**Product:** AC servo motor for positioning drives, 100 mm flange size

**Who needs it**
- Operators of packaging and assembly lines who run their own machines and pay for the repairs.
- Their fitters work at a bench with hand tools and a small DC supply. A failed feedback device or connector must not mean a new motor.

**Ratings**
- 7.6 N m without pause at standstill, at 7.8 A; 26 N m peak for seconds
- 2,000 W at 3,000 rpm
- Shaft end: 630 N across its middle and 126 N along it, either way
- Bearings: 8,000 turning hours at those loads

**Fits existing equipment**
- Flange with the spigot and bolt circle of IEC FF115: 100 mm square, spigot 95 j6, four 9 mm holes on a 115 mm circle
- Shaft end 19 k6 x 40 mm, 6 x 6 mm key, M6 centre thread
- Drive: 230 V mains, 325 V DC bus; reads 5 V incremental feedback (2,000 lines, index, commutation signals) and PTC thermistors
- Existing cables with M23 plugs, one for power and one for feedback, arriving from the front or the rear
- Machine brakes hold the loads when power is off

**Limits**
- 210 mm behind the mounting face, connectors included
- Bay 120 mm wide; 100 mm from shaft axis to top
- 7 kg

**Surroundings**
- 40 °C air, dust and coolant spray: IP65
- Winding to thermal class F
- Bolted to a metal machine plate

**Repair**
- Feedback device or connectors changed within an hour, without soldering

**Business**
- 1,000 a year; factory cost below 480 euros
- The maker machines, grinds, winds and assembles; suppliers offer castings, forgings, sheet metal, pressings, mouldings, profiles, gears, springs, boards, heat treatment and coating

---

**What the ratings mean inside**

At 3,000 rpm, 2,000 W is 2,000 / 314 = 6.4 N m. Standstill is the harder case for heat: 7.6 N m without pause, with no motion to stir any air. A fan on the shaft would do nothing there, and coolant spray would foul it. The motor is therefore closed and loses its heat through its skin and the machine plate.

7.6 N m at 7.8 A is 0.97 N m/A, which goes with 59 V per 1,000 rpm. At 3,000 rpm that is 177 V rms, or 250 V at the crest, below the 325 V bus.

**Torque within a 100 mm square**

The flange fixes the width, so torque has to come from length. An induction motor would also heat its rotor, which a closed motor cools badly, so I use permanent magnets. The stator is 93 mm outside, which leaves 3.5 mm of housing on the flats. With a 54 mm bore and an 80 mm stack, 7.6 N m asks for a shear in the gap of 7.6 / (2π x 0.027² x 0.08) = 21 kPa, a moderate figure without a fan.

A distributed winding has end turns of some 25 mm a side. One coil on each tooth needs 10 mm. The 30 mm saved matters: with its connector turned rearward the motor reaches 188.5 mm, and the longer winding would take that past 210 mm.

I choose twelve slots and ten poles. Eight poles would give 24 cogging steps a turn; ten give 60, and use the winding better. Each tooth carries 60 turns of 0.71 mm wire, two coils in series and two paths in parallel per phase, 0.53 ohm. Stall loss is 3 x 7.8² x 0.53 = 97 W cold and about 150 W at 155 °C.

Stator sheet is 0.35 mm, because its flux alternates at 250 Hz. The rotor's flux is nearly steady, so cheaper 0.5 mm sheet serves there. Both are stamped and bonded; 228 and 160 sheets a motor justify progressive dies.

**Keeping the magnets on**

Thirty arc magnets, three to a pole, are glued to the core under a 0.3 mm glass band. At 6,000 rpm, twice rated speed, they pull outward with 2,200 N in all, or 15 MPa in the band. The air gap left is 0.7 mm. Peak torque puts 0.12 MPa on the magnets' glue and 0.26 MPa on the bond between core and shaft, which a keying tab backs up.

**Bearings that allow for heat**

The side load acts 40 mm ahead of the front bearing's middle, and the bearings stand 106 mm apart. The front one carries 630 x 146 / 106 = 868 N and the rear one 238 N. A 6204 is fixed in the flange and a 6203 floats in the rear shield. Fixing both would lose: aluminium outgrows steel by about 0.1 mm over that span when hot. Three nested wave springs press the floating ring forward with 210 N, so 126 N of inward thrust doesn't lift the front bearing off its shoulder.

The front bearing must go on from the front, since the rotor's lands are larger. A solid 25 mm shoulder would block it. A sleeve, shrunk on afterwards, clamps the bearing, carries the seal's lip and gives the driven hub its stop. Its track needs hardening to 55 HRC, which isn't in the model yet. The C45 shaft sees 33 MPa of bending at the relief beside the front bearing. The key sees 2,740 N at peak torque, or 52 MPa on its sides in the hub.

Both bearing hubs reach inside the end turns, which saves length at each end.

**Bodies without casting tools**

Cast iron bodies would add about 2.7 kg to the 1.6 kg of aluminium ones and break the 7 kg limit. Aluminium die castings need a die for each body and still the same boring; at 1,000 a year and 480 euros I prefer stock. The housing is a length of extrusion, bored in one chucking so that its three seats share an axis. Flange and shield are turned from square bar, and the cover is milled.

The housing is heated to 150 °C, which opens its bore by 0.28 mm, and the stator goes in 0.08 to 0.20 mm tight. In service heat takes back 0.09 mm, so the loosest pair could lose its grip. Retaining compound covers that; peak torque asks only 0.024 MPa of it.

The flange's screws sit 15 degrees beside the mounting bolts, because pockets for the bolt heads take the housing's corners away. O-rings in the spigots, squeezed 23%, seal the bodies, and all body screws lie outside them.

**Connectors and feedback**

Elbows on the rear face would bring the length to 211 mm, and on the sides they would stand 86 mm from the axis in a bay with 60. They go side by side on top of the cover. With its neighbour pointing outward, each turns through 274 degrees, so its cable can leave forward or rearward, and stays within 53 mm of the axis while turning.

The encoder is bought, with its own bearings and a spring coupling. It sits behind the shield on the shaft's stub. Slots trim its zero by 6 degrees each way.

The coil ends are soldered to a ring-shaped board whose two sockets stand through the shield. The cover's leads end in three keyed plugs and an earth lug, with slack to hold the cover 75 mm off. The power connector's earth pin makes contact 1.5 mm before the others.

**Assembly and repair**

The stator is stacked, lined, wound, wedged, soldered, varnished and shrunk in. The rotor is built with the flange and both bearings on it, then guided in from the front. Shield, encoder and wired cover follow from behind, and the lip seal goes in after them from the front, where it can also be renewed.

The cover's screws are separate from the shield's. For an encoder, the fitter takes off four screws and the plugs, then the encoder's cap and three screws. Connectors are exchanged as a wired cover.

**Check against the brief**

- 7.6 N m at 7.8 A, class F: to be tested. I estimate a 90 K rise at stall.
- 2,000 W at 3,000 rpm: the motor's own 250 V leaves 75 V of the bus for driving the current; output and heat to be tested. I expect 110 °C at the encoder against its limit of 120 °C, a thin margin on a guess; the heat flow to it has to be worked out before release.
- 26 N m peak: the load path holds, with 52 MPa on the key (C45 yields at some 300) and 0.26 MPa at most on the bonds (good for several); current to be tested. Saturation may raise it to 29 A cold and 33 A hot, above the pins' 28 A rating and, when hot, the board plug's 30 A, for seconds. That stays open until contacts for 33 A are chosen or their makers allow it.
- Shaft loads: met. The shaft's 33 MPa, tripled for the relief's notch, stays below the 200 MPa or so that turning C45 endures.
- 8,000 hours: to be tested. With outward thrust the front bearing sees about 1,060 N, so (12,800 / 1,060)³ million turns is 9,800 hours; grease life when hot is open, to be worked out from the bearing's temperature.
- Flange and shaft end: met, with spigot 95 j6, four 9 mm holes on 115 mm, 19 k6 x 40 mm, 6 mm key and M6 thread. Drive signals: met, with 2,000 lines, index, UVW and PTCs. Plugs: the M23 threads fit; the cables' pin layouts must be asked of the buyer.
- Length: met, 175 mm of 210, or 190 mm at most with an elbow turned rearward. Width: met, 53 mm of 60 from the axis at most. Height: met, 86.5 mm of 100.
- Mass: estimated at 5.9 kg, to be weighed.
- IP65: to be tested.
- Repair within an hour: no soldering needed; time to be tested. A new encoder needs its zero set with direct current. The front bearing is a workshop job, as it is bonded in and lies behind the shrunk sleeve.
- Cost: not costed; parts and work must be priced against the 480 euros. Bar and extrusion, the thicker rotor sheet and the bought encoder and connectors serve it.

design.py (build123d, millimetres) builds the pieces and their assembly, and ends with product, the parts list, where each made piece names the folder of its shop programs. Its other words: bodies: what moves as one, the first standing still; joins: how the copies of a body hold; joints: a tree, each at 0 in the pose drawn; after: joints that move first; holds_by: the pair that keeps a setting, or hand, or load; loose: taken away before the rest moves; flexible: thin and springy; stops: copies that meet at the end of a range; cables: drawn only; order: each copy with the way it comes from, and how far; show: about six seconds of the product at work; in_place: wound, tied or threaded where it sits; yearly: how many are made in a year; spec: the ratings, loads, sizes and flows of such a product; drives: what moves each axis; tolerances: datums, sizes and fits that matter, by piece. Part 1 of 2:

FILE: design.py
"""AC servo motor, 100 mm frame: 7.6 N m, 7.8 A, 12 slots, 10 poles, encoder with commutation tracks, IP65."""
from math import cos, radians, sin, tan

from build123d import *


# Motor pieces have z along the shaft, rearward, and y up. A size named *_Z counts from the flange face.
FRAME = 100
LEAD_IN, EDGE = 0.5, 0.3
TIE_R = 51.5                        # circle of all body screws
TIE_ANGLE = 60
M3_CLEAR, M4_CLEAR = 3.4, 4.5
SPIGOT_PLAY = 0.06                  # H8/g7 at the three body joints
SPIGOT_L = 6
CORD, GROOVE_W, GROOVE_DEPTH = 1.5, 2, 1.15   # the body's O-rings are greased and squeezed 23%

# Flange: IEC 60072 FF115, spigot 95 j6
FLANGE_T, FLANGE_D = 10, 135
PILOT_D, PILOT_H = 95, 3
PILOT_BAND = (-0.009, 0.013)                  # j6
RECESS_D, RECESS_Z = 79, 1.5                  # the floor lies behind the shaft's shoulder, clear of any hub
BOLT_R, BOLT_D = 57.5, 9
SINK_D, SINK_DEPTH = 9.5, 5
SEAL_D, SEAL_W, SEAL_Z = 35, 7, 4.5           # DIN 3760 AS 25 x 35 x 7
GARTER_D, GARTER_CORD, GARTER_Z = 28.6, 1.2, 2.2
WEB_D, WEB_T = 31, 1
BEARING_RELIEF_D = 41
FRONT_BEARING = (20, 47, 14, 28.6)            # 6204-2RZ C3 with non-contact FKM seals and polyurea grease for 150 C: bore, outside, width, inner ring
FRONT_BEARING_Z = 13
FIXED_SEAT_D = FRONT_BEARING[1] - 0.01        # M6, with retaining compound
BORE_CLIP_T, BORE_GROOVE_W, BORE_GROOVE_D = 1.75, 1.85, 49.5   # DIN 472, 47
FRONT_HUB_D, FRONT_HUB_Z = 53, 31
FRONT_SHOULDER_Z = FRONT_BEARING_Z + FRONT_BEARING[2]

# Housing
HOUSING_L, HOUSING_D = 115, 110
FRONT_SEAT_D, REAR_SEAT_D = 91, 94
TIE_THREAD, TIE_DRILL = 13, 17
RELIEF_W, RELIEF_L, RELIEF_FLOOR = 16, 45, 49.5
RELIEF_CORNER, RELIEF_FILLET = 6.5, 4
LABEL_W, LABEL_L, LABEL_T, LABEL_Z = 37, 74, 0.2, 63

# Rear shield and cover
SHIELD_Z = FLANGE_T + HOUSING_L
SHIELD_T, REAR_D, SHIELD_CONE = 10, 117, 3
COVER_SEAT_D, COVER_SPIGOT_L = 91, 5
HOLLOW_D, HOLLOW_DEPTH, REAR_HUB_D = 88, 6, 48
REAR_BEARING = (17, 40, 12, 24.4)             # 6203-2RZ C3 with non-contact FKM seals and polyurea grease for 150 C
REAR_BEARING_Z = 120
FLOATING_SEAT_D = REAR_BEARING[1] + 0.02      # G7: the ring still slides at -20 C
CREEP_GROOVE_D, CREEP_GROOVE_Z = 42.6, 126    # for the O-ring that keeps the floating ring from creeping
WAVE_ROOM, WAVE_T, WAVE_BITE, WAVES = 2.5, 0.45, 0.15, 3   # three nested springs: 210 N against 126 N of rated thrust
SHAFT_HOLE_D = 18
SHIELD_SINK_D, SHIELD_SINK_DEPTH = 8, 4.5
PHASE_WINDOW, PTC_WINDOW_D = (12, 23, 3), 11  # where the stator's two sockets stand through the shield
EARTH_R, EARTH_ANGLE, EARTH_TURN = 37, 335, 150
LUG_T, LUG_L, LUG_BARREL_Z, WASHER_T = 0.8, 15, 2.1, 0.5
POWER_LEAD_D, SIGNAL_LEAD_D = 2.4, 0.9
PRY_R, PRY_DEPTH, PRY_GAP = 10, 2.5, 1.5      # notch for a blade under the cover, outside its seal
COVER_Z = SHIELD_Z + SHIELD_T
DECK_Z = COVER_Z + COVER_SPIGOT_L
COVER_L, COVER_BACK = 40, 4
COVER_SEAT_L = COVER_SPIGOT_L + 0.5
ROOM_D, ROOM_TOP, ROOM_CORNER = 88, 39.5, 12
COVER_SINK_D, COVER_SINK_DEPTH = 8.5, 23
PORT_X, PORT_Z, PORT_D = 17.5, 155, 15
PORT_PITCH = 19.8                             # hole pattern of the 25 mm M23 flange
PORT_THREAD, PORT_DRILL = 6, 8

# Stator
SLOTS, SHEET, SHEETS = 12, 0.35, 228
STACK_Z, STACK_L = 35, 80                     # a stack that measures long loses a sheet
SHEET_PITCH = (STACK_L - SHEET) / (SHEETS - 1)    # with the bonding varnish
STATOR_D, STATOR_BORE, SHRINK = 93, 54, 0.1
STATOR_SEAT_BAND = (-0.018, 0.004)            # K6 in the housing
STATOR_RIM_BAND = (-0.02, 0.08)               # the blanking die starts at the drawn size and wears larger
TOOTH_W, SHOE_X, YOKE_X, SLOT_MOUTH, SLOT_CORNER = 7.5, 28.2, 41.2, 3, 0.5
NEEDLE_LANE = 2.4                             # stays free from the mouth to the slot's floor, for a needle 2 wide
PEG_R, PEG_HOLE, PEG_D, PEG_L = 42.5, 2, 1.8, 2.5
NOTCH_W, NOTCH_FLOOR, NOTCH_CORNER = 4, 45, 0.3
LINER_T, LINER_OVER, LINER_CORNER = 0.25, 2.5, 0.55
WEDGE_T, WEDGE_STEM, WEDGE_PLAY, WEDGE_OVER = 0.5, 0.8, 0.3, 6
SADDLE_H, SADDLE_CORNER, WALL_H, COIL_STOP_W = 3.5, 1, 10, 6
INNER_WALL, OUTER_WALL = (1.1, 12), (1.5, 17)     # thick, wide
FOOT_W, FOOT_X, DRAFT = 5, 44.5, 0.5
COIL_FROM, COIL_TO = SHOE_X + LINER_T + WEDGE_T + 0.1, YOKE_X - LINER_T - 0.1
WIRE_D, TAIL_X, TAIL_Y, TAIL_OVER = 0.71, 40, 5, 1
BOARD_D, BOARD_BORE, BOARD_T = 85, 54, 1.6
BOARD_Z = STACK_Z + STACK_L + WALL_H
TAIL_HOLE, CONTACT_HOLE = 1, 1.8
PTC_R, PTC_D, PTC_L, PTC_AXIS = 31, 2.5, 6, 0.9
PTC_ANGLES = (210, 330, 90)                   # a coil of U, of W and of V
HALF_SLOT = 180 / SLOTS

# Keyed plugs (wide, thick, long, depth in the socket) and the sockets on the stator's board
PHASE_PLUG, PTC_PLUG, ENCODER_PLUG = (17, 6, 17, 9), (5, 3.5, 10, 5), (18, 7, 13, 5)
LATCH_W, LATCH_H, LATCH_L = 2.5, 0.4, 2
SOCKET_H, SOCKET_Z = 17, BOARD_Z + BOARD_T
PHASE_SOCKET_R, PHASE_SOCKET_ANGLE, PHASE_WALL = 33.5, 240, 1.5
CONTACT_D, CONTACT_PITCH, CONTACT_TIP = 1.6, 5.7, 15
PTC_SOCKET_R, PTC_SOCKET_ANGLE, PTC_WALL, PTC_HOLE = 36.5, 165, 1, 3.2

# Rotor
POLES, MAGNET_ROWS = 10, 3
CORE_SHEET = 0.5
CORE_SHEETS = round(STACK_L / CORE_SHEET)
CORE_D, CORE_BORE = 46, 28.08
CORE_SEAT_D, CORE_SEAT_L = 28, STACK_L + 0.4  # its shoulders set the rings, with room for the longest stack and row of magnets
CORE_Z = STACK_Z + STACK_L - CORE_SEAT_L
MAGNET_D, MAGNET_ARC, MAGNET_L, GLUE = 52, 30, 26.6, 0.04
BAND_T = 0.3
RIB_W, RIB_H = 2, 0.8
VENT_R, VENT_D = 18.5, 4
TAB_W, TAB_TIP = 4.9, 12.85
RING_D, RING_BORE, RING_T = 49, 26, 3

# Shaft: end 19 k6 x 40 with DIN 6885 keyway and DIN 332 D M6 centre
END_D, END_L, END_THREAD, END_DRILL = 19, 40, 16, 21
END_GRIP, END_BAND = 0.01, (-0.008, 0.005)    # k6: 19.002 to 19.015
KEY_W, KEY_L, KEY_BACK, KEYWAY_DEPTH = 6, 30, 5, 3.5
KEY_Z, KEY_ANGLE = KEY_BACK + KEY_L / 2 - END_L, 12
KEY_GRIP = 0.02                               # keyway P9
TRACK_D, SLEEVE_BORE, SLEEVE_NOSE = 25, 19.9, (0.5, 1.5)      # the sleeve that is shoulder and seal track
BEARING_GRIP, SLEEVE_GRIP, RING_GRIP = 0.01, 0.03, 0.09       # k5; the aluminium rings stay tight on a hot rotor
COLLAR_D, ABUT_D, NECK_D = 25.8, 21.5, 14
STUB_D, STUB_Z, STUB_L, STUB_THREAD, STUB_DRILL = 9.98, 141, 11.5, 10, 14
SPLINE_W, SPLINE_FLOOR = 5, 12.5              # keyseat for the laminations' tabs
UNDERCUT_W, UNDERCUT = 1.5, 0.25              # grinding reliefs
CAP_WALL, CAP_RIM_D, CAP_FLARE, CAP_NOSE = 0.8, 27.5, 2.5, 1.5
CAP_PIP_D, CAP_PIP_H = 1.6, 0.2
CAP_PLAY, CAP_BITE, CAP_RIB_R, CAP_RIB_L = 0.15, 0.2, 0.8, 20

# Encoder with its own bearings, on a spring coupling
ENCODER_D, ENCODER_L, ENCODER_Z = 44, 19.5, 142.5
HUB_D, HUB_L, HUB_PLAY, DISC_Z = 16, 16, 0.06, 151
ENCODER_SOCKET_R, ENCODER_SOCKET_ANGLE, ENCODER_SOCKET_TOP = 27.5, 135, 10
COUPLING_T, COUPLING_H, COUPLING_RING, COUPLING_PAD = 0.3, 1.8, (28, 42), 5
EAR_R, EAR_ANGLE, EAR_W, EAR_L, EAR_SWING = 29, 15, 14, 9, 6   # the slots trim the zero by 6 degrees, 30 electrical, each way
BUNG_D, BUNG_L, BUNG_HEAD = 17, 3, (22, 1.2)

# M23 x 1 elbow receptacles: z up from the cover, mouth toward -y
BASE_W, BASE_PLATE, BASE_BLOCK, BASE_H = 25, 2, 8.5, 11
SWIVEL_D, SWIVEL_BEAD_D, PASSAGE_D = 18, 19.5, 15.5
NECK_OD, BARREL_D, BARREL_H, BARREL_L = 22.5, 24.5, 24, 19.5
THREAD_D, NOSE_D, MOUTH_D, MOUTH_Y = 23, 20.4, 19, 33.5
THREAD_FLATS, THREAD_Y, THREAD_L = 22, 22.5, 7.5
FLUTES, FLUTE_ANGLE, FLUTE_SPAN, FLUTE_R, FLUTE_DEPTH = 3, 24, 48, 2, 0.3
SIDE_PAD, SIDE_PAD_Y, SHELL_SCREW_Y = (1.6, 5.5, 9), -10.5, 7.5
SEAM_Y, SEAM_W, ARROW_Y, ARROW_R = 4, 0.3, -14.5, 2
SWIVEL_Z, SWIVEL_BEAD_T, SWIVEL_PLAY = 4, 2, 0.03
BASE_RING, BARREL_RING = 17, 20               # O-ring bores
BASE_GROOVE_DEPTH = 1.15
INSERT_BACK, PIN_BACK = 8, 12                 # the crimp barrels end 4 deep in the insert: 4 of air and 4.6 of creepage to the shell
CODING_ANGLE, CODING_W, CODING_H, CODING_END = 185, 2, 0.8, 29   # the rib that keys insert and plug
POWER_PIN_R, POWER_PIN_ANGLE, POWER_PIN_D, POWER_TIP, EARTH_LEADS = 5.5, 5, 2, 31.5, 1.5
POWER_FACE, POWER_SHOULDER, POWER_BARREL_D = 20, 18.5, 3.2
BOND_ANGLE, BOND_W, BOND_T, BOND_L, BOND_BITE = 257, 1.5, 0.25, 8, 0.15   # the spring from the earth pin to the shell
SIGNAL_PIN_D, SIGNAL_BARREL_D, SIGNAL_TIP, SIGNAL_FACE = 1, 1.6, 30, 25


def polar(r, angle):
    return r * cos(radians(angle)), r * sin(radians(angle))


def turned(point, angle):
    (x, y), (c, s) = point, polar(1, angle)
    return x * c - y * s, x * s + y * c


CONTACT_YS = (-CONTACT_PITCH, CONTACT_PITCH, 0)       # U, V, W
CONTACT_PADS = [turned((PHASE_SOCKET_R, y), PHASE_SOCKET_ANGLE) for y in CONTACT_YS]
TAIL_PADS = [turned((TAIL_X, side * TAIL_Y), k * 360 / SLOTS) for k in range(SLOTS) for side in (-1, 1)]
EAR_SCREWS = [polar(EAR_R, EAR_ANGLE + turn) for turn in (0, 180)]
PORT_SCREWS = [(x * PORT_PITCH / 2, y * PORT_PITCH / 2) for x in (-1, 1) for y in (-1, 1)]
POWER_WAYS = [(0, 0), *(polar(POWER_PIN_R, POWER_PIN_ANGLE + 72 * k) for k in range(5))]       # earth in the middle, U, V, W, two spare for a brake
SIGNAL_WAYS = [(0, 0), *(polar(3.2, 18 + 72 * k) for k in range(5)), *(polar(6.2, 360 / 11 * k) for k in range(11))]
POWER_PINS, SIGNAL_PINS = POWER_WAYS[:4], SIGNAL_WAYS[:4] + SIGNAL_WAYS[6:15]


def outline(points, plane=Plane.XZ):
    """A closed section; on Plane.XZ its points are (radius, z)."""
    with BuildSketch(plane) as section:
        with BuildLine():
            Polyline(*points, close=True)
        make_face()
    return section.sketch


def band(inner, outer, z0, z1):
    return outline([(inner / 2, z0), (outer / 2, z0), (outer / 2, z1), (inner / 2, z1)])


def frame_section(corner_d, z=0):
    """The square of the frame, its corners turned to corner_d."""
    with BuildSketch(Plane.XY.offset(z)) as section:
        Rectangle(FRAME, FRAME)
        Circle(corner_d / 2, mode=Mode.INTERSECT)
    return section.sketch


def o_ring_groove(seat_d, middle):
    return band(seat_d - 2 * GROOVE_DEPTH, seat_d + 1, middle - GROOVE_W / 2, middle + GROOVE_W / 2)


def tapped(d, core, thread, drill):
    """Half section of a blind tapped hole that runs from z = 0 down, with the drill's point."""
    return [(0, 0), (d / 2, 0), (d / 2, -thread), (core / 2, -thread), (core / 2, -drill), (0, -drill - core / 2 * tan(radians(20)))]


def tapped_hole(*sizes):
    with BuildPart() as hole:
        revolve(outline(tapped(*sizes)), Axis.Z)
    return hole.part


def make_flange():
    c, spigot, hub, seat = LEAD_IN, (FRONT_SEAT_D - SPIGOT_PLAY) / 2, FRONT_HUB_D / 2, FIXED_SEAT_D / 2
    step, web = FLANGE_T + SPIGOT_L, SEAL_Z + SEAL_W
    with BuildPart() as flange:
        extrude(frame_section(FLANGE_D), FLANGE_T)
        chamfer(flange.faces().filter_by(Plane.XY).edges(), EDGE)
        revolve(outline([(RECESS_D / 2, 0), (RECESS_D / 2, c - PILOT_H), (RECESS_D / 2 + c, -PILOT_H), (PILOT_D / 2 - c, -PILOT_H),
                         (PILOT_D / 2, c - PILOT_H), (PILOT_D / 2, 0)]), Axis.Z)
        # housing spigot and bearing hub
        revolve(outline([(0, FLANGE_T), (spigot, FLANGE_T), (spigot, step - c), (spigot - c, step), (hub + 1, step), (hub, step + 1),
                         (hub, FRONT_HUB_Z - c), (hub - c, FRONT_HUB_Z), (0, FRONT_HUB_Z)]), Axis.Z)
        revolve(o_ring_groove(FRONT_SEAT_D, FLANGE_T + SPIGOT_L / 2), Axis.Z, mode=Mode.SUBTRACT)
        # recess, and seats of the lip seal and the fixed bearing
        revolve(outline([(0, 0), (RECESS_D / 2, 0), (RECESS_D / 2, RECESS_Z), (SEAL_D / 2 + c, RECESS_Z), (SEAL_D / 2, RECESS_Z + c),
                         (SEAL_D / 2, web), (WEB_D / 2, web), (WEB_D / 2, web + WEB_T),
                         (BEARING_RELIEF_D / 2, web + WEB_T), (BEARING_RELIEF_D / 2, FRONT_BEARING_Z), (seat, FRONT_BEARING_Z),
                         (seat, FRONT_HUB_Z - c), (seat + c, FRONT_HUB_Z), (0, FRONT_HUB_Z)]), Axis.Z, mode=Mode.SUBTRACT)
        revolve(band(2 * seat - 1, BORE_GROOVE_D, FRONT_SHOULDER_Z, FRONT_SHOULDER_Z + BORE_GROOVE_W), Axis.Z, mode=Mode.SUBTRACT)
        with PolarLocations(BOLT_R, 4, 45):
            Hole(BOLT_D / 2)
        with Locations(Plane.XY.offset(-PILOT_H).reverse()):
            with PolarLocations(TIE_R, 4, -TIE_ANGLE):
                CounterBoreHole(M4_CLEAR / 2, SINK_D / 2, PILOT_H + SINK_DEPTH)
    return flange.part


def bolt_relief():
    """Room for a mounting bolt's head and key, on the +x side."""
    with BuildPart() as pocket:
        with BuildSketch(Plane.YZ.offset(RELIEF_FLOOR)):
            RectangleRounded(RELIEF_W, 2 * RELIEF_L, RELIEF_CORNER)
        extrude(amount=10)
        fillet(pocket.faces().sort_by(Axis.X)[0].edges(), RELIEF_FILLET)
    return pocket.part


def make_housing():
    c, front, stator, rear = LEAD_IN, FRONT_SEAT_D / 2, STATOR_D / 2, REAR_SEAT_D / 2
    shoulder, seat = STACK_Z - FLANGE_T, HOUSING_L - SPIGOT_L - 1
    relief, hole = bolt_relief(), tapped_hole(4, 3.3, TIE_THREAD, TIE_DRILL)
    with BuildPart() as housing:
        extrude(frame_section(HOUSING_D), HOUSING_L)
        # stepped bore
        revolve(outline([(0, 0), (front + c, 0), (front, 2 * c), (front, shoulder), (stator, shoulder), (stator, seat - 2 * c), (rear, seat),
                         (rear, HOUSING_L - 2 * c), (rear + c, HOUSING_L), (0, HOUSING_L)]), Axis.Z, mode=Mode.SUBTRACT)
        with PolarLocations(0, 4, 45):
            add(relief, mode=Mode.SUBTRACT)
        with Locations(Plane.XY.offset(HOUSING_L)):
            with PolarLocations(TIE_R, 4, TIE_ANGLE):
                add(hole, mode=Mode.SUBTRACT)
        with Locations(Plane.XY.reverse()):
            with PolarLocations(TIE_R, 4, -TIE_ANGLE):
                add(hole, mode=Mode.SUBTRACT)
    return housing.part


def make_rear_shield():
    c, spigot, pilot, seat = LEAD_IN, (REAR_SEAT_D - SPIGOT_PLAY) / 2, (COVER_SEAT_D - SPIGOT_PLAY) / 2, FLOATING_SEAT_D / 2
    deck, floor, groove = DECK_Z - SHIELD_Z, REAR_BEARING_Z + REAR_BEARING[2] + WAVE_ROOM - SHIELD_Z, CREEP_GROOVE_Z - SHIELD_Z
    with BuildPart() as shield:
        revolve(outline([(0, -SPIGOT_L), (spigot - c, -SPIGOT_L), (spigot, c - SPIGOT_L), (spigot, 0), (HOUSING_D / 2, 0), (REAR_D / 2, SHIELD_CONE),
                         (REAR_D / 2, SHIELD_T), (pilot, SHIELD_T), (pilot, deck - c), (pilot - c, deck), (0, deck)]), Axis.Z)
        Box(FRAME, FRAME, 4 * deck, mode=Mode.INTERSECT)
        revolve(o_ring_groove(REAR_SEAT_D, -SPIGOT_L / 2), Axis.Z, mode=Mode.SUBTRACT)
        revolve(o_ring_groove(COVER_SEAT_D, SHIELD_T + COVER_SPIGOT_L / 2), Axis.Z, mode=Mode.SUBTRACT)
        revolve(outline([(0, -SPIGOT_L), (seat + c, -SPIGOT_L), (seat, c - SPIGOT_L), (seat, floor), (SHAFT_HOLE_D / 2, floor), (SHAFT_HOLE_D / 2, deck), (0, deck)]), Axis.Z, mode=Mode.SUBTRACT)
        revolve(band(2 * seat - 1, CREEP_GROOVE_D, groove - GROOVE_W / 2, groove + GROOVE_W / 2), Axis.Z, mode=Mode.SUBTRACT)
        revolve(band(REAR_HUB_D, HOLLOW_D, -SPIGOT_L, HOLLOW_DEPTH), Axis.Z, mode=Mode.SUBTRACT)
        with Locations((0, 0, SHIELD_T)):
            with PolarLocations(TIE_R, 4, TIE_ANGLE):
                CounterBoreHole(M4_CLEAR / 2, SHIELD_SINK_D / 2, SHIELD_SINK_DEPTH)
        with PolarLocations(TIE_R, 4, 45):
            Hole(4 / 2)
        with Locations(*EAR_SCREWS):
            Hole(3 / 2)
        with Locations(polar(EARTH_R, EARTH_ANGLE)):
            Hole(4 / 2)
        with Locations(polar(PTC_SOCKET_R, PTC_SOCKET_ANGLE)):
            Hole(PTC_WINDOW_D / 2)
        with BuildSketch():
            with PolarLocations(PHASE_SOCKET_R, 1, PHASE_SOCKET_ANGLE):
                RectangleRounded(*PHASE_WINDOW)
        extrude(amount=deck, mode=Mode.SUBTRACT)
    return shield.part


def cover_room():
    """The cover's cavity, flat on top so that the connectors' screws end in metal."""
    with BuildSketch() as room:
        Circle(ROOM_D / 2)
        with Locations((0, ROOM_TOP)):
            Rectangle(ROOM_D, ROOM_D, align=(Align.CENTER, Align.MIN), mode=Mode.SUBTRACT)
        fillet(room.vertices().group_by(Axis.Y)[-1], ROOM_CORNER)
    return room.sketch


def make_rear_cover():
    c, seat = LEAD_IN, COVER_SEAT_D / 2
    hole = tapped_hole(2.5, 2.05, PORT_THREAD, PORT_DRILL)
    with BuildPart() as cover:
        extrude(frame_section(REAR_D), COVER_L)
        chamfer(cover.faces().sort_by(Axis.Z)[-1].edges(), c)
        # spigot seat and cavity
        revolve(outline([(0, 0), (seat + c, 0), (seat, 2 * c), (seat, COVER_SEAT_L), (0, COVER_SEAT_L)]), Axis.Z, mode=Mode.SUBTRACT)
        extrude(cover_room(), COVER_L - COVER_BACK, mode=Mode.SUBTRACT)
        with Locations((0, PRY_DEPTH - FRAME / 2 - PRY_R, 0)):
            Cylinder(PRY_R, PRY_GAP, align=(Align.CENTER, Align.CENTER, Align.MIN), mode=Mode.SUBTRACT)
        with Locations((0, 0, COVER_L)):
            with PolarLocations(TIE_R, 4, 45):
                CounterBoreHole(M4_CLEAR / 2, COVER_SINK_D / 2, COVER_SINK_DEPTH)
        with Locations(*(Plane((x, FRAME / 2, PORT_Z - COVER_Z), x_dir=(1, 0, 0), z_dir=(0, 1, 0)) for x in (-PORT_X, PORT_X))):
            Cylinder(PORT_D / 2, FRAME / 4, align=(Align.CENTER, Align.CENTER, Align.MAX), mode=Mode.SUBTRACT)
            with Locations(*PORT_SCREWS):
                add(hole, mode=Mode.SUBTRACT)
    return cover.part


# The shaft's lands from the output end back: diameter, from, to. Each pressed piece has a land of its own, and passes the others freely
SHAFT_LANDS = {
    "end": (END_D + END_GRIP, -END_L, LEAD_IN),
    "sleeve seat": (SLEEVE_BORE + SLEEVE_GRIP, LEAD_IN, FRONT_BEARING_Z + EDGE),
    "front seat": (FRONT_BEARING[0] + BEARING_GRIP, FRONT_BEARING_Z + EDGE, FRONT_SHOULDER_Z),
    "collar": (COLLAR_D, FRONT_SHOULDER_Z, CORE_Z - RING_T - EDGE),
    "front ring seat": (RING_BORE + RING_GRIP, CORE_Z - RING_T, CORE_Z),
    "core seat": (CORE_SEAT_D, CORE_Z, CORE_Z + CORE_SEAT_L),
    "rear ring seat": (RING_BORE + RING_GRIP, CORE_Z + CORE_SEAT_L, CORE_Z + CORE_SEAT_L + RING_T + LEAD_IN),
    "abutment": (ABUT_D, CORE_Z + CORE_SEAT_L + RING_T + LEAD_IN, REAR_BEARING_Z),
    "rear seat": (REAR_BEARING[0] + BEARING_GRIP, REAR_BEARING_Z, REAR_BEARING_Z + REAR_BEARING[2] + LEAD_IN),
    "neck": (NECK_D, REAR_BEARING_Z + REAR_BEARING[2] + LEAD_IN, STUB_Z),
    "stub": (STUB_D, STUB_Z, STUB_Z + STUB_L),
}
# Grooves: diameter, from, to
SHAFT_GROOVES = [
    (END_D - 2 * UNDERCUT, LEAD_IN - UNDERCUT_W, LEAD_IN),
    (FRONT_BEARING[0] - 2 * UNDERCUT, FRONT_SHOULDER_Z - UNDERCUT_W, FRONT_SHOULDER_Z),
    (REAR_BEARING[0] - 2 * UNDERCUT, REAR_BEARING_Z, REAR_BEARING_Z + UNDERCUT_W),
    (round(STUB_D) - 2 * UNDERCUT, STUB_Z, STUB_Z + UNDERCUT_W),
]
SHAFT_LEAD_INS = {"end": (1, 0), "sleeve seat": (EDGE, 0), "core seat": (0, EDGE), "rear ring seat": (0, LEAD_IN), "rear seat": (0, LEAD_IN), "stub": (0, LEAD_IN)}   # front, rear


def shaft_profile(stock=None):
    """(radius, z) along the shaft; stock is what a land keeps for grinding."""
    points = []
    for name, (d, z0, z1) in SHAFT_LANDS.items():
        r, (front, rear) = d / 2 + (stock or {}).get(name, 0), SHAFT_LEAD_INS.get(name, (0, 0))
        points += [(d / 2 - front, z0), (r, z0 + front + r - d / 2)] if front else [(r, z0)]
        points += [(r, z1 - rear - r + d / 2), (d / 2 - rear, z1)] if rear else [(r, z1)]
    return points


def make_shaft():
    tail = STUB_Z + STUB_L
    with BuildPart() as shaft:
        revolve(outline([(0, -END_L), *shaft_profile(), (0, tail)]), Axis.Z)
        for d, z0, z1 in SHAFT_GROOVES:
            revolve(band(d, d + 1.5, z0, z1), Axis.Z, mode=Mode.SUBTRACT)
        revolve(outline([(r, -END_L - z) for r, z in tapped(6, 5, END_THREAD, END_DRILL)]), Axis.Z, mode=Mode.SUBTRACT)
        revolve(outline([(0, -END_L), (4, -END_L), (0, 4 / tan(radians(30)) - END_L)]), Axis.Z, mode=Mode.SUBTRACT)
        revolve(outline([(r, tail + z) for r, z in tapped(4, 3.3, STUB_THREAD, STUB_DRILL)]), Axis.Z, mode=Mode.SUBTRACT)
        revolve(outline([(0, tail), (2.5, tail), (0, tail - 2.5 / tan(radians(30)))]), Axis.Z, mode=Mode.SUBTRACT)
        with BuildSketch(Plane.ZX.offset(END_D / 2 - KEYWAY_DEPTH)):
            with Locations((KEY_Z, 0)):
                SlotCenterToCenter(KEY_L - KEY_W, KEY_W - KEY_GRIP)
        extrude(amount=KEY_W, mode=Mode.SUBTRACT)
        with BuildSketch(Plane.ZX.offset(SPLINE_FLOOR)):
            with Locations(((STACK_Z + REAR_BEARING_Z) / 2, 0)):
                SlotCenterToCenter(REAR_BEARING_Z - STACK_Z, SPLINE_W)
        extrude(amount=SPLINE_W, mode=Mode.SUBTRACT)
    return shaft.part


def make_shaft_sleeve():
    # Shrunk on to clamp the fixed bearing's inner ring; its nose is the shoulder for the driven hub, its rim the seal's track
    r, bore, (rise, run), long = TRACK_D / 2, SLEEVE_BORE / 2, SLEEVE_NOSE, FRONT_BEARING_Z
    with BuildPart() as sleeve:
        revolve(outline([(bore + EDGE, 0), (r - rise, 0), (r, run), (r, long), (bore + EDGE, long), (bore, long - EDGE), (bore, EDGE)]), Axis.Z)
    return sleeve.part


def slot_wall(mouth):
    """One slot about +x, from the back of one tooth's shoe round to the next, open by mouth between them."""
    lip_y = SHOE_X * tan(radians(HALF_SLOT)) - mouth / 2 / cos(radians(HALF_SLOT))
    half = [turned(p, -HALF_SLOT) for p in ((SHOE_X, lip_y), (SHOE_X, TOOTH_W / 2), (YOKE_X, TOOTH_W / 2))]
    return [*half, (YOKE_X / cos(radians(HALF_SLOT)), 0), *((x, -y) for x, y in reversed(half))]


def slot_outline():
    """The slot with its mouth, which runs on into the bore."""
    return [(STATOR_BORE / 2 - 1, -SLOT_MOUTH / 2), *slot_wall(SLOT_MOUTH), (STATOR_BORE / 2 - 1, SLOT_MOUTH / 2)]


def notch_outline():
    """The notch in the stator's rim that keys it in the stacking, winding and shrinking fixtures."""
    return [(side * NOTCH_W / 2, y) for side, y in ((-1, NOTCH_FLOOR), (1, NOTCH_FLOOR), (1, STATOR_D / 2 + 0.5), (-1, STATOR_D / 2 + 0.5))]


def make_stator_lamination():
    # One ring, wound by needle through the slots' mouths
    with BuildSketch() as slot:
        with BuildLine():
            FilletPolyline(*slot_outline(), radius=SLOT_CORNER, close=True)
        make_face()
    with BuildPart() as lamination:
        with BuildSketch():
            Circle((STATOR_D + SHRINK) / 2)
            Circle(STATOR_BORE / 2, mode=Mode.SUBTRACT)
            with PolarLocations(0, SLOTS, HALF_SLOT):
                add(slot.sketch, mode=Mode.SUBTRACT)
            with PolarLocations(PEG_R, SLOTS):
                Circle(PEG_HOLE / 2, mode=Mode.SUBTRACT)
            with BuildLine():
                FilletPolyline(*notch_outline(), radius=NOTCH_CORNER, close=True)
            make_face(mode=Mode.SUBTRACT)
        extrude(amount=SHEET)
    return lamination.part


def make_slot_liner():
    # Folded film; it stands 2.5 out of each end of the slot, and its lips reach past the shoes' tips
    with BuildPart() as liner:
        with BuildSketch():
            with BuildLine():
                FilletPolyline(*slot_wall(NEEDLE_LANE), radius=LINER_CORNER)
                offset(amount=LINER_T, side=Side.LEFT)
            make_face()
        extrude(amount=STACK_L + 2 * LINER_OVER)
    return liner.part


def make_slot_wedge():
    # Slid in after winding: its head shuts the mouth and laps both lips of the liner (3 of creepage to the iron), its stem parts the two coils
    c, s = polar(1, HALF_SLOT)
    face, back, edge = SHOE_X + LINER_T, SHOE_X + LINER_T + WEDGE_T, TOOTH_W / 2 + LINER_T + WEDGE_PLAY
    half = [turned((face, edge), -HALF_SLOT), turned((back, edge), -HALF_SLOT),
            ((back - s * WEDGE_STEM / 2) / c, -WEDGE_STEM / 2), ((YOKE_X - LINER_T) / c - WEDGE_PLAY, -WEDGE_STEM / 2)]
    with BuildPart() as wedge:
        extrude(outline([(face / c, 0), *half, *((x, -y) for x, y in reversed(half))], Plane.XY), STACK_L + 2 * WEDGE_OVER)
    return wedge.part


def make_tooth_insulator():
    # Saddle and walls for one end of a coil, pegged to the stack; a stop on the inner wall keeps the wire out of the wedge's way
    with BuildPart() as insulator:
        with BuildSketch(Plane.YZ.offset(SHOE_X - 0.5)) as saddle:
            Rectangle(TOOTH_W, SADDLE_H, align=(Align.CENTER, Align.MIN))
            fillet(saddle.vertices().group_by(Axis.Y)[-1], SADDLE_CORNER)
        extrude(amount=YOKE_X - SHOE_X + 1)
        with BuildSketch():
            with Locations((SHOE_X - INNER_WALL[0] / 2, 0)):
                Rectangle(*INNER_WALL)
            with Locations((COIL_FROM, 0)):
                Rectangle(INNER_WALL[0], COIL_STOP_W, align=(Align.MAX, Align.CENTER))
            with Locations((YOKE_X + OUTER_WALL[0] / 2, 0)):
                Rectangle(*OUTER_WALL)
        extrude(amount=WALL_H, taper=DRAFT)
        with BuildSketch():
            with Locations((YOKE_X + 0.5, 0)):
                Rectangle(FOOT_X - YOKE_X - 0.5, FOOT_W, align=(Align.MIN, Align.CENTER))
        extrude(amount=OUTER_WALL[0], taper=DRAFT)
        with Locations((PEG_R, 0, 0)):
            Cylinder(PEG_D / 2, PEG_L, align=(Align.CENTER, Align.CENTER, Align.MAX))
        chamfer(insulator.edges().group_by(Axis.Z)[0], 0.3)
    return insulator.part


def coil_build(x):
    """How thick the winding lies on the tooth at x."""
    return x * tan(radians(HALF_SLOT)) - NEEDLE_LANE / 2 / cos(radians(HALF_SLOT)) - TOOTH_W / 2 - LINER_T


def make_coil():
    # Sixty turns of 0.71 put 23.8 mm2 of copper in a side of 48.6 (49%), 0.53 ohm
    wide, long = TOOTH_W + 2 * LINER_T, STACK_L + 2 * SADDLE_H
    with BuildPart() as coil:
        for x in (COIL_FROM, COIL_TO):
            with BuildSketch(Plane.YZ.offset(x)):
                RectangleRounded(wide + 2 * coil_build(x), long + 2 * coil_build(x), SADDLE_CORNER + coil_build(x))
        loft(ruled=True)
        with BuildSketch(Plane.YZ):
            RectangleRounded(wide, long, SADDLE_CORNER)
        extrude(amount=YOKE_X, mode=Mode.SUBTRACT)
        with BuildSketch(Plane.XY.offset(long / 2 + 1)):
            with Locations((TAIL_X, -TAIL_Y), (TAIL_X, TAIL_Y)):
                Circle(WIRE_D / 2)
        extrude(amount=WALL_H - SADDLE_H - 1 + BOARD_T + TAIL_OVER)
    return coil.part


def make_connection_board():
    # Takes the 24 coil ends and carries the sockets for the phases and the thermistors
    with BuildPart() as board:
        with BuildSketch():
            Circle(BOARD_D / 2)
            Circle(BOARD_BORE / 2, mode=Mode.SUBTRACT)
            with Locations(*TAIL_PADS):
                Circle(TAIL_HOLE / 2, mode=Mode.SUBTRACT)
            with Locations(*CONTACT_PADS):
                Circle(CONTACT_HOLE / 2, mode=Mode.SUBTRACT)
            with Locations(polar(PTC_SOCKET_R, PTC_SOCKET_ANGLE)):
                Circle(PTC_HOLE / 2, mode=Mode.SUBTRACT)
        extrude(amount=BOARD_T)
    return board.part


def make_thermistor():
    # One in each phase, in series; its sleeve lies flat on an end turn, bedded in heat-conducting silicone
    with BuildPart() as bead:
        with Locations((0, 0, PTC_AXIS)):
            Cylinder(PTC_D / 2, PTC_L, rotation=(90, 0, 0))
        chamfer(bead.edges().filter_by(GeomType.CIRCLE), EDGE)
        split(bisect_by=Plane.XY)
    return bead.part


def rotor_bore():
    """The rotor lamination's hole, with the tab that keys it to the shaft."""
    with BuildSketch() as bore:
        Circle(CORE_BORE / 2)
        with Locations((0, TAB_TIP)):
            RectangleRounded(TAB_W, TAB_W, 0.3, align=(Align.CENTER, Align.MIN), mode=Mode.SUBTRACT)
    return bore.sketch


def rotor_rim():
    """The rotor lamination's outline, with ribs that space the magnets."""
    with BuildSketch() as rim:
        Circle(CORE_D / 2)
        with PolarLocations(CORE_D / 2, POLES, 180 / POLES):
            RectangleRounded(2 * RIB_H, RIB_W, 0.3)
    return rim.sketch


def make_rotor_lamination():
    # Bonded to the shaft and keyed by a tab, with ribs that space the magnets
    rim, bore = rotor_rim(), rotor_bore()
    with BuildPart() as lamination:
        with BuildSketch():
            add(rim)
            add(bore, mode=Mode.SUBTRACT)
            with PolarLocations(VENT_R, POLES // 2, 270):
                Circle(VENT_D / 2, mode=Mode.SUBTRACT)
        extrude(amount=CORE_SHEET)
    return lamination.part


def make_magnet():
    # Three to a pole; the poles are north and south in turn
    with BuildPart() as magnet:
        revolve(band(CORE_D + 2 * GLUE, MAGNET_D, 0, MAGNET_L).rotate(Axis.Z, -MAGNET_ARC / 2), Axis.Z, MAGNET_ARC)
    return magnet.part


def make_magnet_band():
    # Holds the magnets at 6,000 rpm and leaves an air gap of 0.7
    with BuildPart() as wrap:
        revolve(band(MAGNET_D, MAGNET_D + 2 * BAND_T, 0, STACK_L), Axis.Z)
    return wrap.part


def make_balance_ring():
    # Pressed on a short land at each end of the core, against a shoulder; the balancing holes differ from rotor to rotor and are left off
    with BuildPart() as ring:
        revolve(band(RING_BORE, RING_D, 0, RING_T), Axis.Z)
        chamfer(ring.edges().filter_by(GeomType.CIRCLE), EDGE)
    return ring.part


def make_key():
    with BuildPart() as key:
        with BuildSketch(Plane.ZX):
            SlotOverall(KEY_L, KEY_W)
        extrude(amount=KEY_W)
        chamfer(key.edges().group_by(Axis.Y)[0] + key.edges().group_by(Axis.Y)[-1], 0.3)
    return key.part


def cap_form(wall):
    """The cap's outside, or with no wall its inside."""
    grow = CAP_PLAY + END_L * tan(radians(DRAFT))
    r, key_top = END_D / 2 + grow + wall, END_D / 2 - KEYWAY_DEPTH + KEY_W + grow + wall
    with BuildPart() as form:
        with BuildSketch():
            Circle(r)
        extrude(amount=-END_L - wall, taper=DRAFT)
        fillet(form.edges().group_by(Axis.Z)[0], CAP_NOSE - CAP_WALL + wall)
        with BuildSketch():
            RectangleRounded(KEY_W + 2 * grow + 2 * wall, key_top, 0.3 + wall, align=(Align.CENTER, Align.MIN))
        extrude(amount=CAP_NOSE - END_L - wall, taper=DRAFT)
    return form.part


def cap_room():
    """The cap's inside, with three tapered ribs that grip the shaft's end."""
    inside = cap_form(0)
    with BuildPart() as room:
        add(inside)
        with Locations((0, 0, -END_L)):
            with PolarLocations(END_D / 2 - CAP_BITE + CAP_RIB_R, 3, 270):
                Cone(CAP_RIB_R, CAP_RIB_R / 4, CAP_RIB_L, align=(Align.CENTER, Align.CENTER, Align.MIN), mode=Mode.SUBTRACT)
    return room.part


def make_shaft_cap():
    outside, inside = cap_form(CAP_WALL), cap_room()
    r = END_D / 2 + CAP_WALL
    with BuildPart() as cap:
        add(outside)
        with BuildSketch(Plane.XZ):
            with BuildLine():
                Polyline((r, -CAP_WALL - CAP_FLARE), (0, -CAP_WALL - CAP_FLARE), (0, 0), (CAP_RIM_D / 2, 0), (CAP_RIM_D / 2, -CAP_WALL), (r + CAP_FLARE, -CAP_WALL))
                RadiusArc((r + CAP_FLARE, -CAP_WALL), (r, -CAP_WALL - CAP_FLARE), -CAP_FLARE - 0.5)
            make_face()
        revolve(axis=Axis.Z)
        # the gate's pip
        with Locations((0, 0, -END_L - CAP_WALL)):
            Cone(CAP_PIP_D / 2 - CAP_PIP_H, CAP_PIP_D / 2, CAP_PIP_H, align=(Align.CENTER, Align.CENTER, Align.MAX))
        add(inside, mode=Mode.SUBTRACT)
    return cap.part


def make_label():
    with BuildPart() as label:
        with BuildSketch():
            RectangleRounded(LABEL_W, LABEL_L, 1)
        extrude(amount=LABEL_T)
    return label.part


def make_inner_ring(bore, outside, width, ring):
    with BuildPart() as inner:
        revolve(band(bore, ring, 0, width), Axis.Z)
        chamfer([e for e in inner.edges().filter_by(GeomType.CIRCLE) if e.radius < ring / 2 - 1], 0.6)
        with Locations((0, 0, width / 2)):
            Torus((bore + outside) / 4, (outside - bore) / 4 - 3 + 0.02, mode=Mode.SUBTRACT)
    return inner.part


def make_outer_ring(bore, outside, width, ring):
    """With the track of its balls, and its two seals, which stand a little behind its faces."""
    r, lip, land = outside / 2, ring / 2 + 0.05, outside / 2 - (ring - bore) / 2 + 0.3
    with BuildPart() as outer:
        revolve(outline([(lip, 0.3), (land, 0.3), (land, 0), (r - 0.6, 0), (r, 0.6), (r, width - 0.6), (r - 0.6, width), (land, width), (land, width - 0.3), (lip, width - 0.3)]), Axis.Z)
        with Locations((0, 0, width / 2)):
            Torus((bore + outside) / 4, (outside - bore) / 4 - 3)
    return outer.part


def make_bore_circlip():
    # DIN 472, behind the fixed bearing
    r = BORE_GROOVE_D / 2
    with BuildPart() as clip:
        with BuildSketch():
            Circle(r)
            with Locations((0, 1)):
                Circle(r - 3.4, mode=Mode.SUBTRACT)
            with Locations(polar(r - 3.3, 73), polar(r - 3.3, 107)):
                Circle(3.1)
                Circle(1.25, mode=Mode.SUBTRACT)
            Rectangle(8, r, align=(Align.CENTER, Align.MIN), mode=Mode.SUBTRACT)
        extrude(amount=BORE_CLIP_T)
    return clip.part


def make_wave_washer():
    # Three waves; the nest is drawn a little into the floating bearing and the shield that it presses on
    mean, width, swing, steps = REAR_BEARING[1] / 2 - 2, 3, (WAVE_ROOM - WAVES * WAVE_T) / 2 + WAVE_BITE, 12
    with BuildPart() as washer:
        for wave in range(3):
            for k in range(steps + 1):
                angle = 120 * (wave + k / steps)
                middle = (*polar(mean, angle), WAVE_T / 2 + swing - WAVE_BITE + swing * cos(radians(3 * angle)))
                with BuildSketch(Plane(middle, x_dir=(*polar(1, angle), 0), z_dir=(*polar(1, angle - 90), 0))):
                    Rectangle(width, WAVE_T)
            loft(ruled=True)
    return washer.part


def make_lip_seal():
    # The sprung lip faces outward, against water and gear oil; grease is packed between it and the second lip. With the press allowance of DIN 3760
    r, lip, w = SEAL_D / 2 + 0.1, TRACK_D / 2 - 0.2, SEAL_W
    with BuildPart() as seal:
        revolve(outline([(lip, w), (r - 0.4, w), (r, w - 0.7), (r, 0.3), (r - 0.3, 0), (r - 1.5, 0), (r - 1.5, w - 1.5), (lip + 2, w - 1.5), (lip + 2, 1),
                         (lip + 1, 1), (lip, GARTER_Z - 0.2), (lip + 1, 4), (lip + 1, w - 1.2), (lip, w - 0.3)]), Axis.Z)
        with Locations((0, 0, GARTER_Z)):
            Torus(GARTER_D / 2, GARTER_CORD / 2, mode=Mode.SUBTRACT)
    return seal.part


def make_garter_spring():
    with BuildPart() as spring:
        Torus(GARTER_D / 2, GARTER_CORD / 2)
    return spring.part


def make_o_ring(bore):
    with BuildPart() as ring:
        Torus((bore + CORD) / 2, CORD / 2)
    return ring.part


def make_earth_lug():
    # Lies on masked, bare metal of the shield
    with BuildPart() as lug:
        with BuildSketch():
            Circle(4)
            Rectangle(4, LUG_L - 6, align=(Align.CENTER, Align.MIN))
            Circle(4.3 / 2, mode=Mode.SUBTRACT)
        extrude(amount=LUG_T)
        with BuildSketch(Plane.XZ.offset(-LUG_L)):
            with Locations((0, LUG_BARREL_Z)):
                Circle(2)
                Circle(1.25, mode=Mode.SUBTRACT)
        extrude(amount=7.5)
    return lug.part


def make_earth_washer():
    # Drawn flat, as its screw holds it
    with BuildPart() as washer:
        revolve(band(4.3, 9, 0, WASHER_T), Axis.Z)
    return washer.part


def plug_section(plug):
    """A plug's outline, its long sides along y; one clipped corner keys it."""
    wide, thick = plug[:2]
    with BuildSketch() as section:
        Rectangle(thick, wide)
        chamfer(section.vertices().group_by(Axis.X)[-1].sort_by(Axis.Y)[-1], thick / 4)
    return section.sketch


def plug_body(plug):
    """A plug with its latch on the +x side; z = 0 is the socket's mouth. The latch's lever is left off."""
    _, thick, long, depth = plug
    section = plug_section(plug)
    with BuildPart() as body:
        extrude(Pos(0, 0, -depth) * section, long)
        chamfer(body.edges().group_by(Axis.Z)[0], EDGE)
        extrude(outline([(thick / 2, -2 * LATCH_L), (thick / 2 + LATCH_H, -LATCH_L), (thick / 2, -LATCH_L)]), LATCH_W / 2, both=True)
    return body.part


def plug_room(plug):
    """What a socket leaves free for its plug, with the window for the latch."""
    _, thick, _, depth = plug
    section = plug_section(plug)
    with BuildPart() as room:
        extrude(section, -depth)
        with Locations((0, 0, -LATCH_L)):
            Box(2 * thick, LATCH_W + 0.4, LATCH_L + 0.5, align=(Align.MIN, Align.CENTER, Align.MAX))
    return room.part


def make_phase_socket():
    # Stands on the board and through the shield
    room = plug_room(PHASE_PLUG)
    with BuildPart() as socket:
        Box(PHASE_PLUG[1] + 2 * PHASE_WALL, PHASE_PLUG[0] + 2 * PHASE_WALL, SOCKET_H, align=(Align.CENTER, Align.CENTER, Align.MIN))
        with Locations((0, 0, SOCKET_H)):
            add(room, mode=Mode.SUBTRACT)
        with Locations(*((0, y) for y in CONTACT_YS)):
            Hole(CONTACT_D / 2)
    return socket.part


def make_phase_contact():
    # Soldered through the board
    with BuildPart() as contact:
        revolve(outline([(0, -BOARD_T - LEAD_IN), (CONTACT_D / 2, -BOARD_T - LEAD_IN), (CONTACT_D / 2, CONTACT_TIP), (0, CONTACT_TIP)]), Axis.Z)
        chamfer(contact.edges().filter_by(GeomType.CIRCLE), EDGE)
    return contact.part


def make_phase_plug():
    # Its chambers guide the leads' insulation and keep bending off the crimps; the three crimp sockets are left undrawn
    body = plug_body(PHASE_PLUG)
    with BuildPart() as plug:
        add(body)
        with Locations(*((0, y) for y in CONTACT_YS)):
            Hole(POWER_LEAD_D / 2 + 0.1)
    return plug.part


def make_thermistor_socket():
    # Its spigot takes the sleeved leads through the board, 12 below the contacts
    room = plug_room(PTC_PLUG)
    with BuildPart() as socket:
        Box(PTC_PLUG[1] + 2 * PTC_WALL, PTC_PLUG[0] + 2 * PTC_WALL, SOCKET_H, align=(Align.CENTER, Align.CENTER, Align.MIN))
        Cylinder(PTC_HOLE / 2 - 0.05, BOARD_T, align=(Align.CENTER, Align.CENTER, Align.MAX))
        with Locations((0, 0, SOCKET_H)):
            add(room, mode=Mode.SUBTRACT)
        Hole(SIGNAL_LEAD_D + 0.2)
    return socket.part


def make_thermistor_plug():
    return plug_body(PTC_PLUG)


def make_encoder_plug():
    return plug_body(ENCODER_PLUG)


def make_encoder_body():
    # Rides on the hub by its own two bearings, which hold the reading gap; its inside stays undrawn
    r, bore, disc, hub_top = ENCODER_D / 2, (HUB_D + HUB_PLAY) / 2, DISC_Z - ENCODER_Z, STUB_Z + HUB_L - ENCODER_Z
    room = plug_room(ENCODER_PLUG)
    with BuildPart() as body:
        revolve(outline([(bore, 0), (r - EDGE, 0), (r, EDGE), (r, ENCODER_L - 1), (r - 1, ENCODER_L), (BUNG_D / 2, ENCODER_L), (BUNG_D / 2, hub_top), (bore, hub_top),
                         (bore, disc + 2), (r - 3, disc + 2), (r - 3, disc - 1), (bore, disc - 1)]), Axis.Z)
        with PolarLocations(sum(COUPLING_RING) / 4, 2, EAR_ANGLE + 90):
            Cylinder(COUPLING_PAD / 2, ENCODER_Z - DECK_Z - COUPLING_H, align=(Align.CENTER, Align.CENTER, Align.MAX))
        with Locations((0, 0, ENCODER_SOCKET_TOP)):
            with PolarLocations(ENCODER_SOCKET_R - 1.5, 1, ENCODER_SOCKET_ANGLE):
                Box(ENCODER_PLUG[1] + 6, ENCODER_PLUG[0] + 3, ENCODER_PLUG[3] + 2, align=(Align.CENTER, Align.CENTER, Align.MAX))
            with PolarLocations(ENCODER_SOCKET_R, 1, ENCODER_SOCKET_ANGLE):
                add(room, mode=Mode.SUBTRACT)
    return body.part


def make_encoder_hub():
    # Carries the code disc; it is turned on the shaft to the winding's zero, then a centre screw draws it against the shoulder
    r, bore, disc = HUB_D / 2, round(STUB_D) / 2, DISC_Z - STUB_Z
    with BuildPart() as hub:
        revolve(outline([(bore + 0.3, 0), (r, 0), (r, disc), (ENCODER_D / 2 - 4, disc), (ENCODER_D / 2 - 4, disc + 1), (r, disc + 1), (r, HUB_L), (M4_CLEAR / 2, HUB_L),
                         (M4_CLEAR / 2, STUB_L + 0.5), (bore, STUB_L + 0.5), (bore, 0.3)]), Axis.Z)
    return hub.part


def make_encoder_coupling():
    # Fast to the body at two pads and to the shield at two ears: stiff against turning, soft along the shaft
    t, h, step, tip = COUPLING_T, COUPLING_H, EAR_R - EAR_L / 2, EAR_R + EAR_L / 2
    with BuildPart() as coupling:
        extrude(outline([(0, h), (step, h), (step, t), (tip, t), (tip, 0), (step - t, 0), (step - t, h - t), (0, h - t)]), EAR_W / 2, both=True)
        with BuildSketch():
            SlotArc(Edge.make_circle(EAR_R, start_angle=-EAR_SWING, end_angle=EAR_SWING), M3_CLEAR)
        extrude(amount=t, mode=Mode.SUBTRACT)
        mirror(about=Plane.YZ)
        revolve(band(*COUPLING_RING, h - t, h), Axis.Z)
        Hole(COUPLING_RING[0] / 2)
    return coupling.part


def make_encoder_cap():
    # Shuts in the turning hub and its screw
    r, (head, thick) = BUNG_D / 2 + 0.1, BUNG_HEAD
    with BuildPart() as cap:
        revolve(outline([(0, 0), (r - 1.5, 0), (r - 1.5, -BUNG_L), (r - LEAD_IN, -BUNG_L), (r, LEAD_IN - BUNG_L), (r, 0), (head / 2, 0), (head / 2, thick), (0, thick)]), Axis.Z)
    return cap.part


def make_connector_base():
    r, bead, high = SWIVEL_D / 2, SWIVEL_BEAD_D / 2, SWIVEL_Z + SWIVEL_BEAD_T
    with BuildPart() as base:
        with BuildSketch():
            RectangleRounded(BASE_W, BASE_W, 2.2)
        extrude(amount=BASE_BLOCK)
        Cylinder(NECK_OD / 2, BASE_H, align=(Align.CENTER, Align.CENTER, Align.MIN))
        with BuildSketch(Plane.XY.offset(BASE_PLATE)):
            with PolarLocations(PORT_PITCH / 2 / cos(radians(45)) + 2, 4, 45):
                SlotCenterToCenter(4, 5.6)
        extrude(amount=BASE_H, mode=Mode.SUBTRACT)
        with Locations(*PORT_SCREWS):
            Hole(2.7 / 2)
        # swivel seat and seal groove
        revolve(outline([(0, 0), (PORT_D / 2, 0), (PORT_D / 2, SWIVEL_Z), (bead, SWIVEL_Z), (bead, high), (r, high), (r, BASE_H), (0, BASE_H)]), Axis.Z, mode=Mode.SUBTRACT)
        revolve(band(BASE_RING - 0.4, BASE_RING + 2 * GROOVE_W - 0.4, 0, BASE_GROOVE_DEPTH), Axis.Z, mode=Mode.SUBTRACT)
    return base.part

def coding_rib(play=0):
    """The rib in a receptacle's bore, or with play the groove for it in an insert."""
    with BuildPart() as rib:
        with BuildSketch(Plane.XY.offset(INSERT_BACK)):
            with PolarLocations(MOUTH_D / 2 - CODING_H - play, 1, CODING_ANGLE):
                Rectangle(CODING_H + EDGE, CODING_W + 2 * play, align=(Align.MIN, Align.CENTER))
        extrude(amount=CODING_END - INSERT_BACK + play)
    return rib.part


def make_connector_elbow():
    r, spigot, bead = BARREL_D / 2, SWIVEL_D / 2 - SWIVEL_PLAY, SWIVEL_BEAD_D / 2 - SWIVEL_PLAY
    low, high = SWIVEL_Z + SWIVEL_PLAY, SWIVEL_Z + SWIVEL_BEAD_T - SWIVEL_PLAY
    barrel = Plane((0, 0, BARREL_H), x_dir=(1, 0, 0), z_dir=(0, -1, 0))
    rib = coding_rib()
    with BuildPart() as back_shell:
        extrude(outline([(r + 1, BASE_H + 0.2), (r - 2, BASE_H + 0.2), (3, BASE_H + 4), (-2, BARREL_H - 3), (0, BARREL_H + 1), (r + 1, BARREL_H + 9)], Plane.YZ), r + 1, both=True)
        Cylinder(r - 0.05, 4 * BARREL_H, mode=Mode.INTERSECT)
    with BuildPart() as thread:
        with BuildSketch(barrel.offset(THREAD_Y)):
            Circle(THREAD_D / 2)
        extrude(amount=THREAD_L)
        chamfer(thread.edges().group_by(Axis.Y)[0], 1)
        with BuildSketch(barrel):
            Rectangle(THREAD_FLATS, THREAD_FLATS, rotation=20)
        extrude(amount=MOUTH_Y, mode=Mode.INTERSECT)
    with BuildPart() as elbow:
        with BuildSketch(barrel.offset(-r)):
            Circle(r)
        extrude(amount=r + BARREL_L)
        chamfer(elbow.edges().group_by(Axis.Y)[0], 0.6)
        with BuildSketch():
            Circle(r - 0.6)
            with BuildLine():
                Polyline((r - 1, 0), (r + 1, -4), (r + 1, -2 * r), (-r - 1, -2 * r), (-r - 1, -4), (1 - r, 0), close=True)
            make_face()
        extrude(amount=2 * BARREL_H, mode=Mode.INTERSECT)
        extrude(outline([(r, BARREL_H + r - 2.5), (r, BARREL_H + r + 1), (r - 3, BARREL_H + r + 1)], Plane.YZ), r, both=True, mode=Mode.SUBTRACT)
        # grip flutes and side flats
        with BuildSketch(barrel.offset(BARREL_L - 2)):
            with PolarLocations(r + FLUTE_R - FLUTE_DEPTH, FLUTES, FLUTE_ANGLE, FLUTE_SPAN):
                Circle(FLUTE_R)
            mirror(about=Plane.YZ)
        extrude(amount=1 - BARREL_L, mode=Mode.SUBTRACT)
        with Locations((-r, SIDE_PAD_Y, BARREL_H - 1.5), (r, SIDE_PAD_Y, BARREL_H - 1.5)):
            Box(*SIDE_PAD, mode=Mode.SUBTRACT)
        revolve(outline([(0, low), (bead, low), (bead, high), (spigot, high), (spigot, BASE_H), (NECK_OD / 2, BASE_H), (NECK_OD / 2, BARREL_H + 2), (0, BARREL_H + 2)]), Axis.Z)
        add(back_shell.part)
        # nose, M23 x 1 coupling thread, insert seat and cable way
        with Locations(barrel):
            with Locations((0, 0, BARREL_L - 1)):
                Cylinder(NOSE_D / 2, MOUTH_Y - BARREL_L + 1, align=(Align.CENTER, Align.CENTER, Align.MIN))
        add(thread.part)
        with Locations(barrel):
            with Locations((0, 0, INSERT_BACK)):
                Cylinder(MOUTH_D / 2, MOUTH_Y, align=(Align.CENTER, Align.CENTER, Align.MIN), mode=Mode.SUBTRACT)
            with Locations((0, 0, -4)):
                Cylinder(PASSAGE_D / 2, MOUTH_Y, align=(Align.CENTER, Align.CENTER, Align.MIN), mode=Mode.SUBTRACT)
        Cylinder(PASSAGE_D / 2 + 0.1, BARREL_H + 4, align=(Align.CENTER, Align.CENTER, Align.MIN), mode=Mode.SUBTRACT)
        with Locations(barrel):
            add(rib)
        # the back shell's seam over the crown, and the arrow that lines up the plug
        with BuildSketch(barrel.offset(-SEAM_Y)):
            Circle(r + 1)
            Circle(r - SEAM_W, mode=Mode.SUBTRACT)
            with Locations((0, SEAM_Y)):
                Rectangle(4 * r, 4 * r, align=(Align.CENTER, Align.MAX), mode=Mode.SUBTRACT)
        extrude(amount=SEAM_W, mode=Mode.SUBTRACT)
        with BuildSketch(Plane.XY.offset(BARREL_H + r - 1)):
            with Locations((0, ARROW_Y)):
                RegularPolygon(ARROW_R, 3, rotation=-90)
        extrude(amount=1.2)
        # the sunk screw that holds the back shell
        with Locations((0, SHELL_SCREW_Y, BARREL_H + r)):
            Cylinder(2.7, 2, mode=Mode.SUBTRACT)
            with Locations((0, 0, -0.7)):
                Cylinder(2.3, 1.2)
        with BuildSketch(Plane.XY.offset(BARREL_H + r)):
            with Locations((0, SHELL_SCREW_Y)):
                RegularPolygon(1.1, 6)
        extrude(amount=-1.5, mode=Mode.SUBTRACT)
    return elbow.part


def make_power_insert():
    # Each contact lies in a chamber of its own; a key in the collar lets the plug in one way only
    r, collar, groove = MOUTH_D / 2, MOUTH_D / 2 - 1.4, coding_rib(0.05)
    with BuildPart() as insert:
        revolve(outline([(0, INSERT_BACK), (r, INSERT_BACK), (r, MOUTH_Y), (r - 0.9, MOUTH_Y), (collar, MOUTH_Y - 1), (collar, POWER_FACE), (0, POWER_FACE)]), Axis.Z)
        with BuildSketch(Plane.XY.offset(POWER_FACE)):
            with PolarLocations(collar - CODING_H, 1, CODING_ANGLE):
                Rectangle(2 * CODING_H, 2 * CODING_W, align=(Align.MIN, Align.CENTER))
        extrude(amount=MOUTH_Y - 1 - POWER_FACE)
        add(groove, mode=Mode.SUBTRACT)
        with Locations(Plane.XY.offset(INSERT_BACK).reverse()):
            with Locations(*((x, -y) for x, y in POWER_WAYS)):
                CounterBoreHole(POWER_PIN_D / 2, POWER_BARREL_D / 2, POWER_SHOULDER - INSERT_BACK)
        with BuildSketch(Plane.XY.offset(INSERT_BACK)):
            with PolarLocations(0, 1, BOND_ANGLE):
                Rectangle(MOUTH_D, BOND_W, align=(Align.MIN, Align.CENTER))
        extrude(amount=BOND_L, mode=Mode.SUBTRACT)
    return insert.part


def make_earth_spring():
    # Bonds the shell to the earth pin; its two legs are drawn a little into what they press on
    t, pin, shell, knee = BOND_T, POWER_BARREL_D / 2 - BOND_BITE, MOUTH_D / 2 + BOND_BITE, BOND_L - 2
    outer = [(pin + 0.7, BOND_L), (pin, knee), (pin + 1, 0), (shell - 1, 0), (shell, knee), (shell - 0.7, BOND_L)]
    inner = [(x + (t if k < 3 else -t), z or t) for k, (x, z) in enumerate(outer)]
    with BuildPart() as spring:
        extrude(outline([*outer, *reversed(inner)]), BOND_W / 2, both=True)
    return spring.part


def make_signal_insert():
    groove = coding_rib(0.05)
    with BuildPart() as insert:
        revolve(outline([(0, INSERT_BACK), (MOUTH_D / 2, INSERT_BACK), (MOUTH_D / 2, SIGNAL_FACE - 4), (MOUTH_D / 2 - 2, SIGNAL_FACE - 4), (MOUTH_D / 2 - 2, SIGNAL_FACE), (0, SIGNAL_FACE)]), Axis.Z)
        add(groove, mode=Mode.SUBTRACT)
        with Locations(*SIGNAL_WAYS):
            Hole(SIGNAL_BARREL_D / 2)
    return insert.part


def make_pin(d, barrel, face, tip):
    with BuildPart() as pin:
        revolve(outline([(0, PIN_BACK), (barrel / 2, PIN_BACK), (barrel / 2, face), (d / 2, face), (d / 2, tip), (0, tip)]), Axis.Z)
        fillet(pin.edges().group_by(Axis.Z)[-1], 0.4 * d)
    return pin.part


def make_cap_screw(d, length):
    head, key = {3: (5.5, 2.5), 4: (7, 3)}[d]
    with BuildPart() as screw:
        revolve(outline([(0, -length), (0.38 * d, -length), (d / 2, 0.12 * d - length), (d / 2, 0), (head / 2, 0), (head / 2, 0.9 * d), (0.45 * head, d), (0, d)]), Axis.Z)
        with BuildSketch(Plane.XY.offset(d)):
            RegularPolygon(key / 2, 6, major_radius=False)
        extrude(amount=-0.55 * d, mode=Mode.SUBTRACT)
    return screw.part


def make_connector_screw():
    with BuildPart() as screw:
        revolve(outline([(0, -6), (0.95, -6), (1.25, -5.7), (1.25, 0), (2.5, 0), (2.5, 2.1), (0, 2.1)]), Axis.Z)
        fillet(screw.edges().group_by(Axis.Z)[-1], 1.15)
        with BuildSketch(Plane.XY.offset(2.1)):
            Rectangle(2.6, 0.6)
            Rectangle(0.6, 2.6)
        extrude(amount=-1.3, mode=Mode.SUBTRACT)
    return screw.part


# Places
AXIS = Plane((0, 0, FRAME / 2), x_dir=(-1, 0, 0), z_dir=(0, 1, 0)).location
FLIP = Rot(180, 0, 0)
POWER_PORT, SIGNAL_PORT = Pos(-PORT_X, PORT_Z, FRAME), Pos(PORT_X, PORT_Z, FRAME)
MOUTH = Pos(0, 0, BARREL_H) * Rot(90, 0, 0)
PORTS = (POWER_PORT, SIGNAL_PORT)
TEETH = [k * 360 / SLOTS for k in range(SLOTS)]


def at(z, angle=0, r=0):
    return AXIS * Rot(0, 0, angle) * Pos(r, 0, z)


def on_rotor(z, angle=0):
    return at(z, KEY_ANGLE + angle)


def square(z, start):
    return [at(z, start + 90 * k, TIE_R) for k in range(4)]


THERMISTORS = [at(STACK_Z + STACK_L + SADDLE_H + coil_build(PTC_R), angle, PTC_R) * Rot(0, -HALF_SLOT, 0) for angle in PTC_ANGLES]
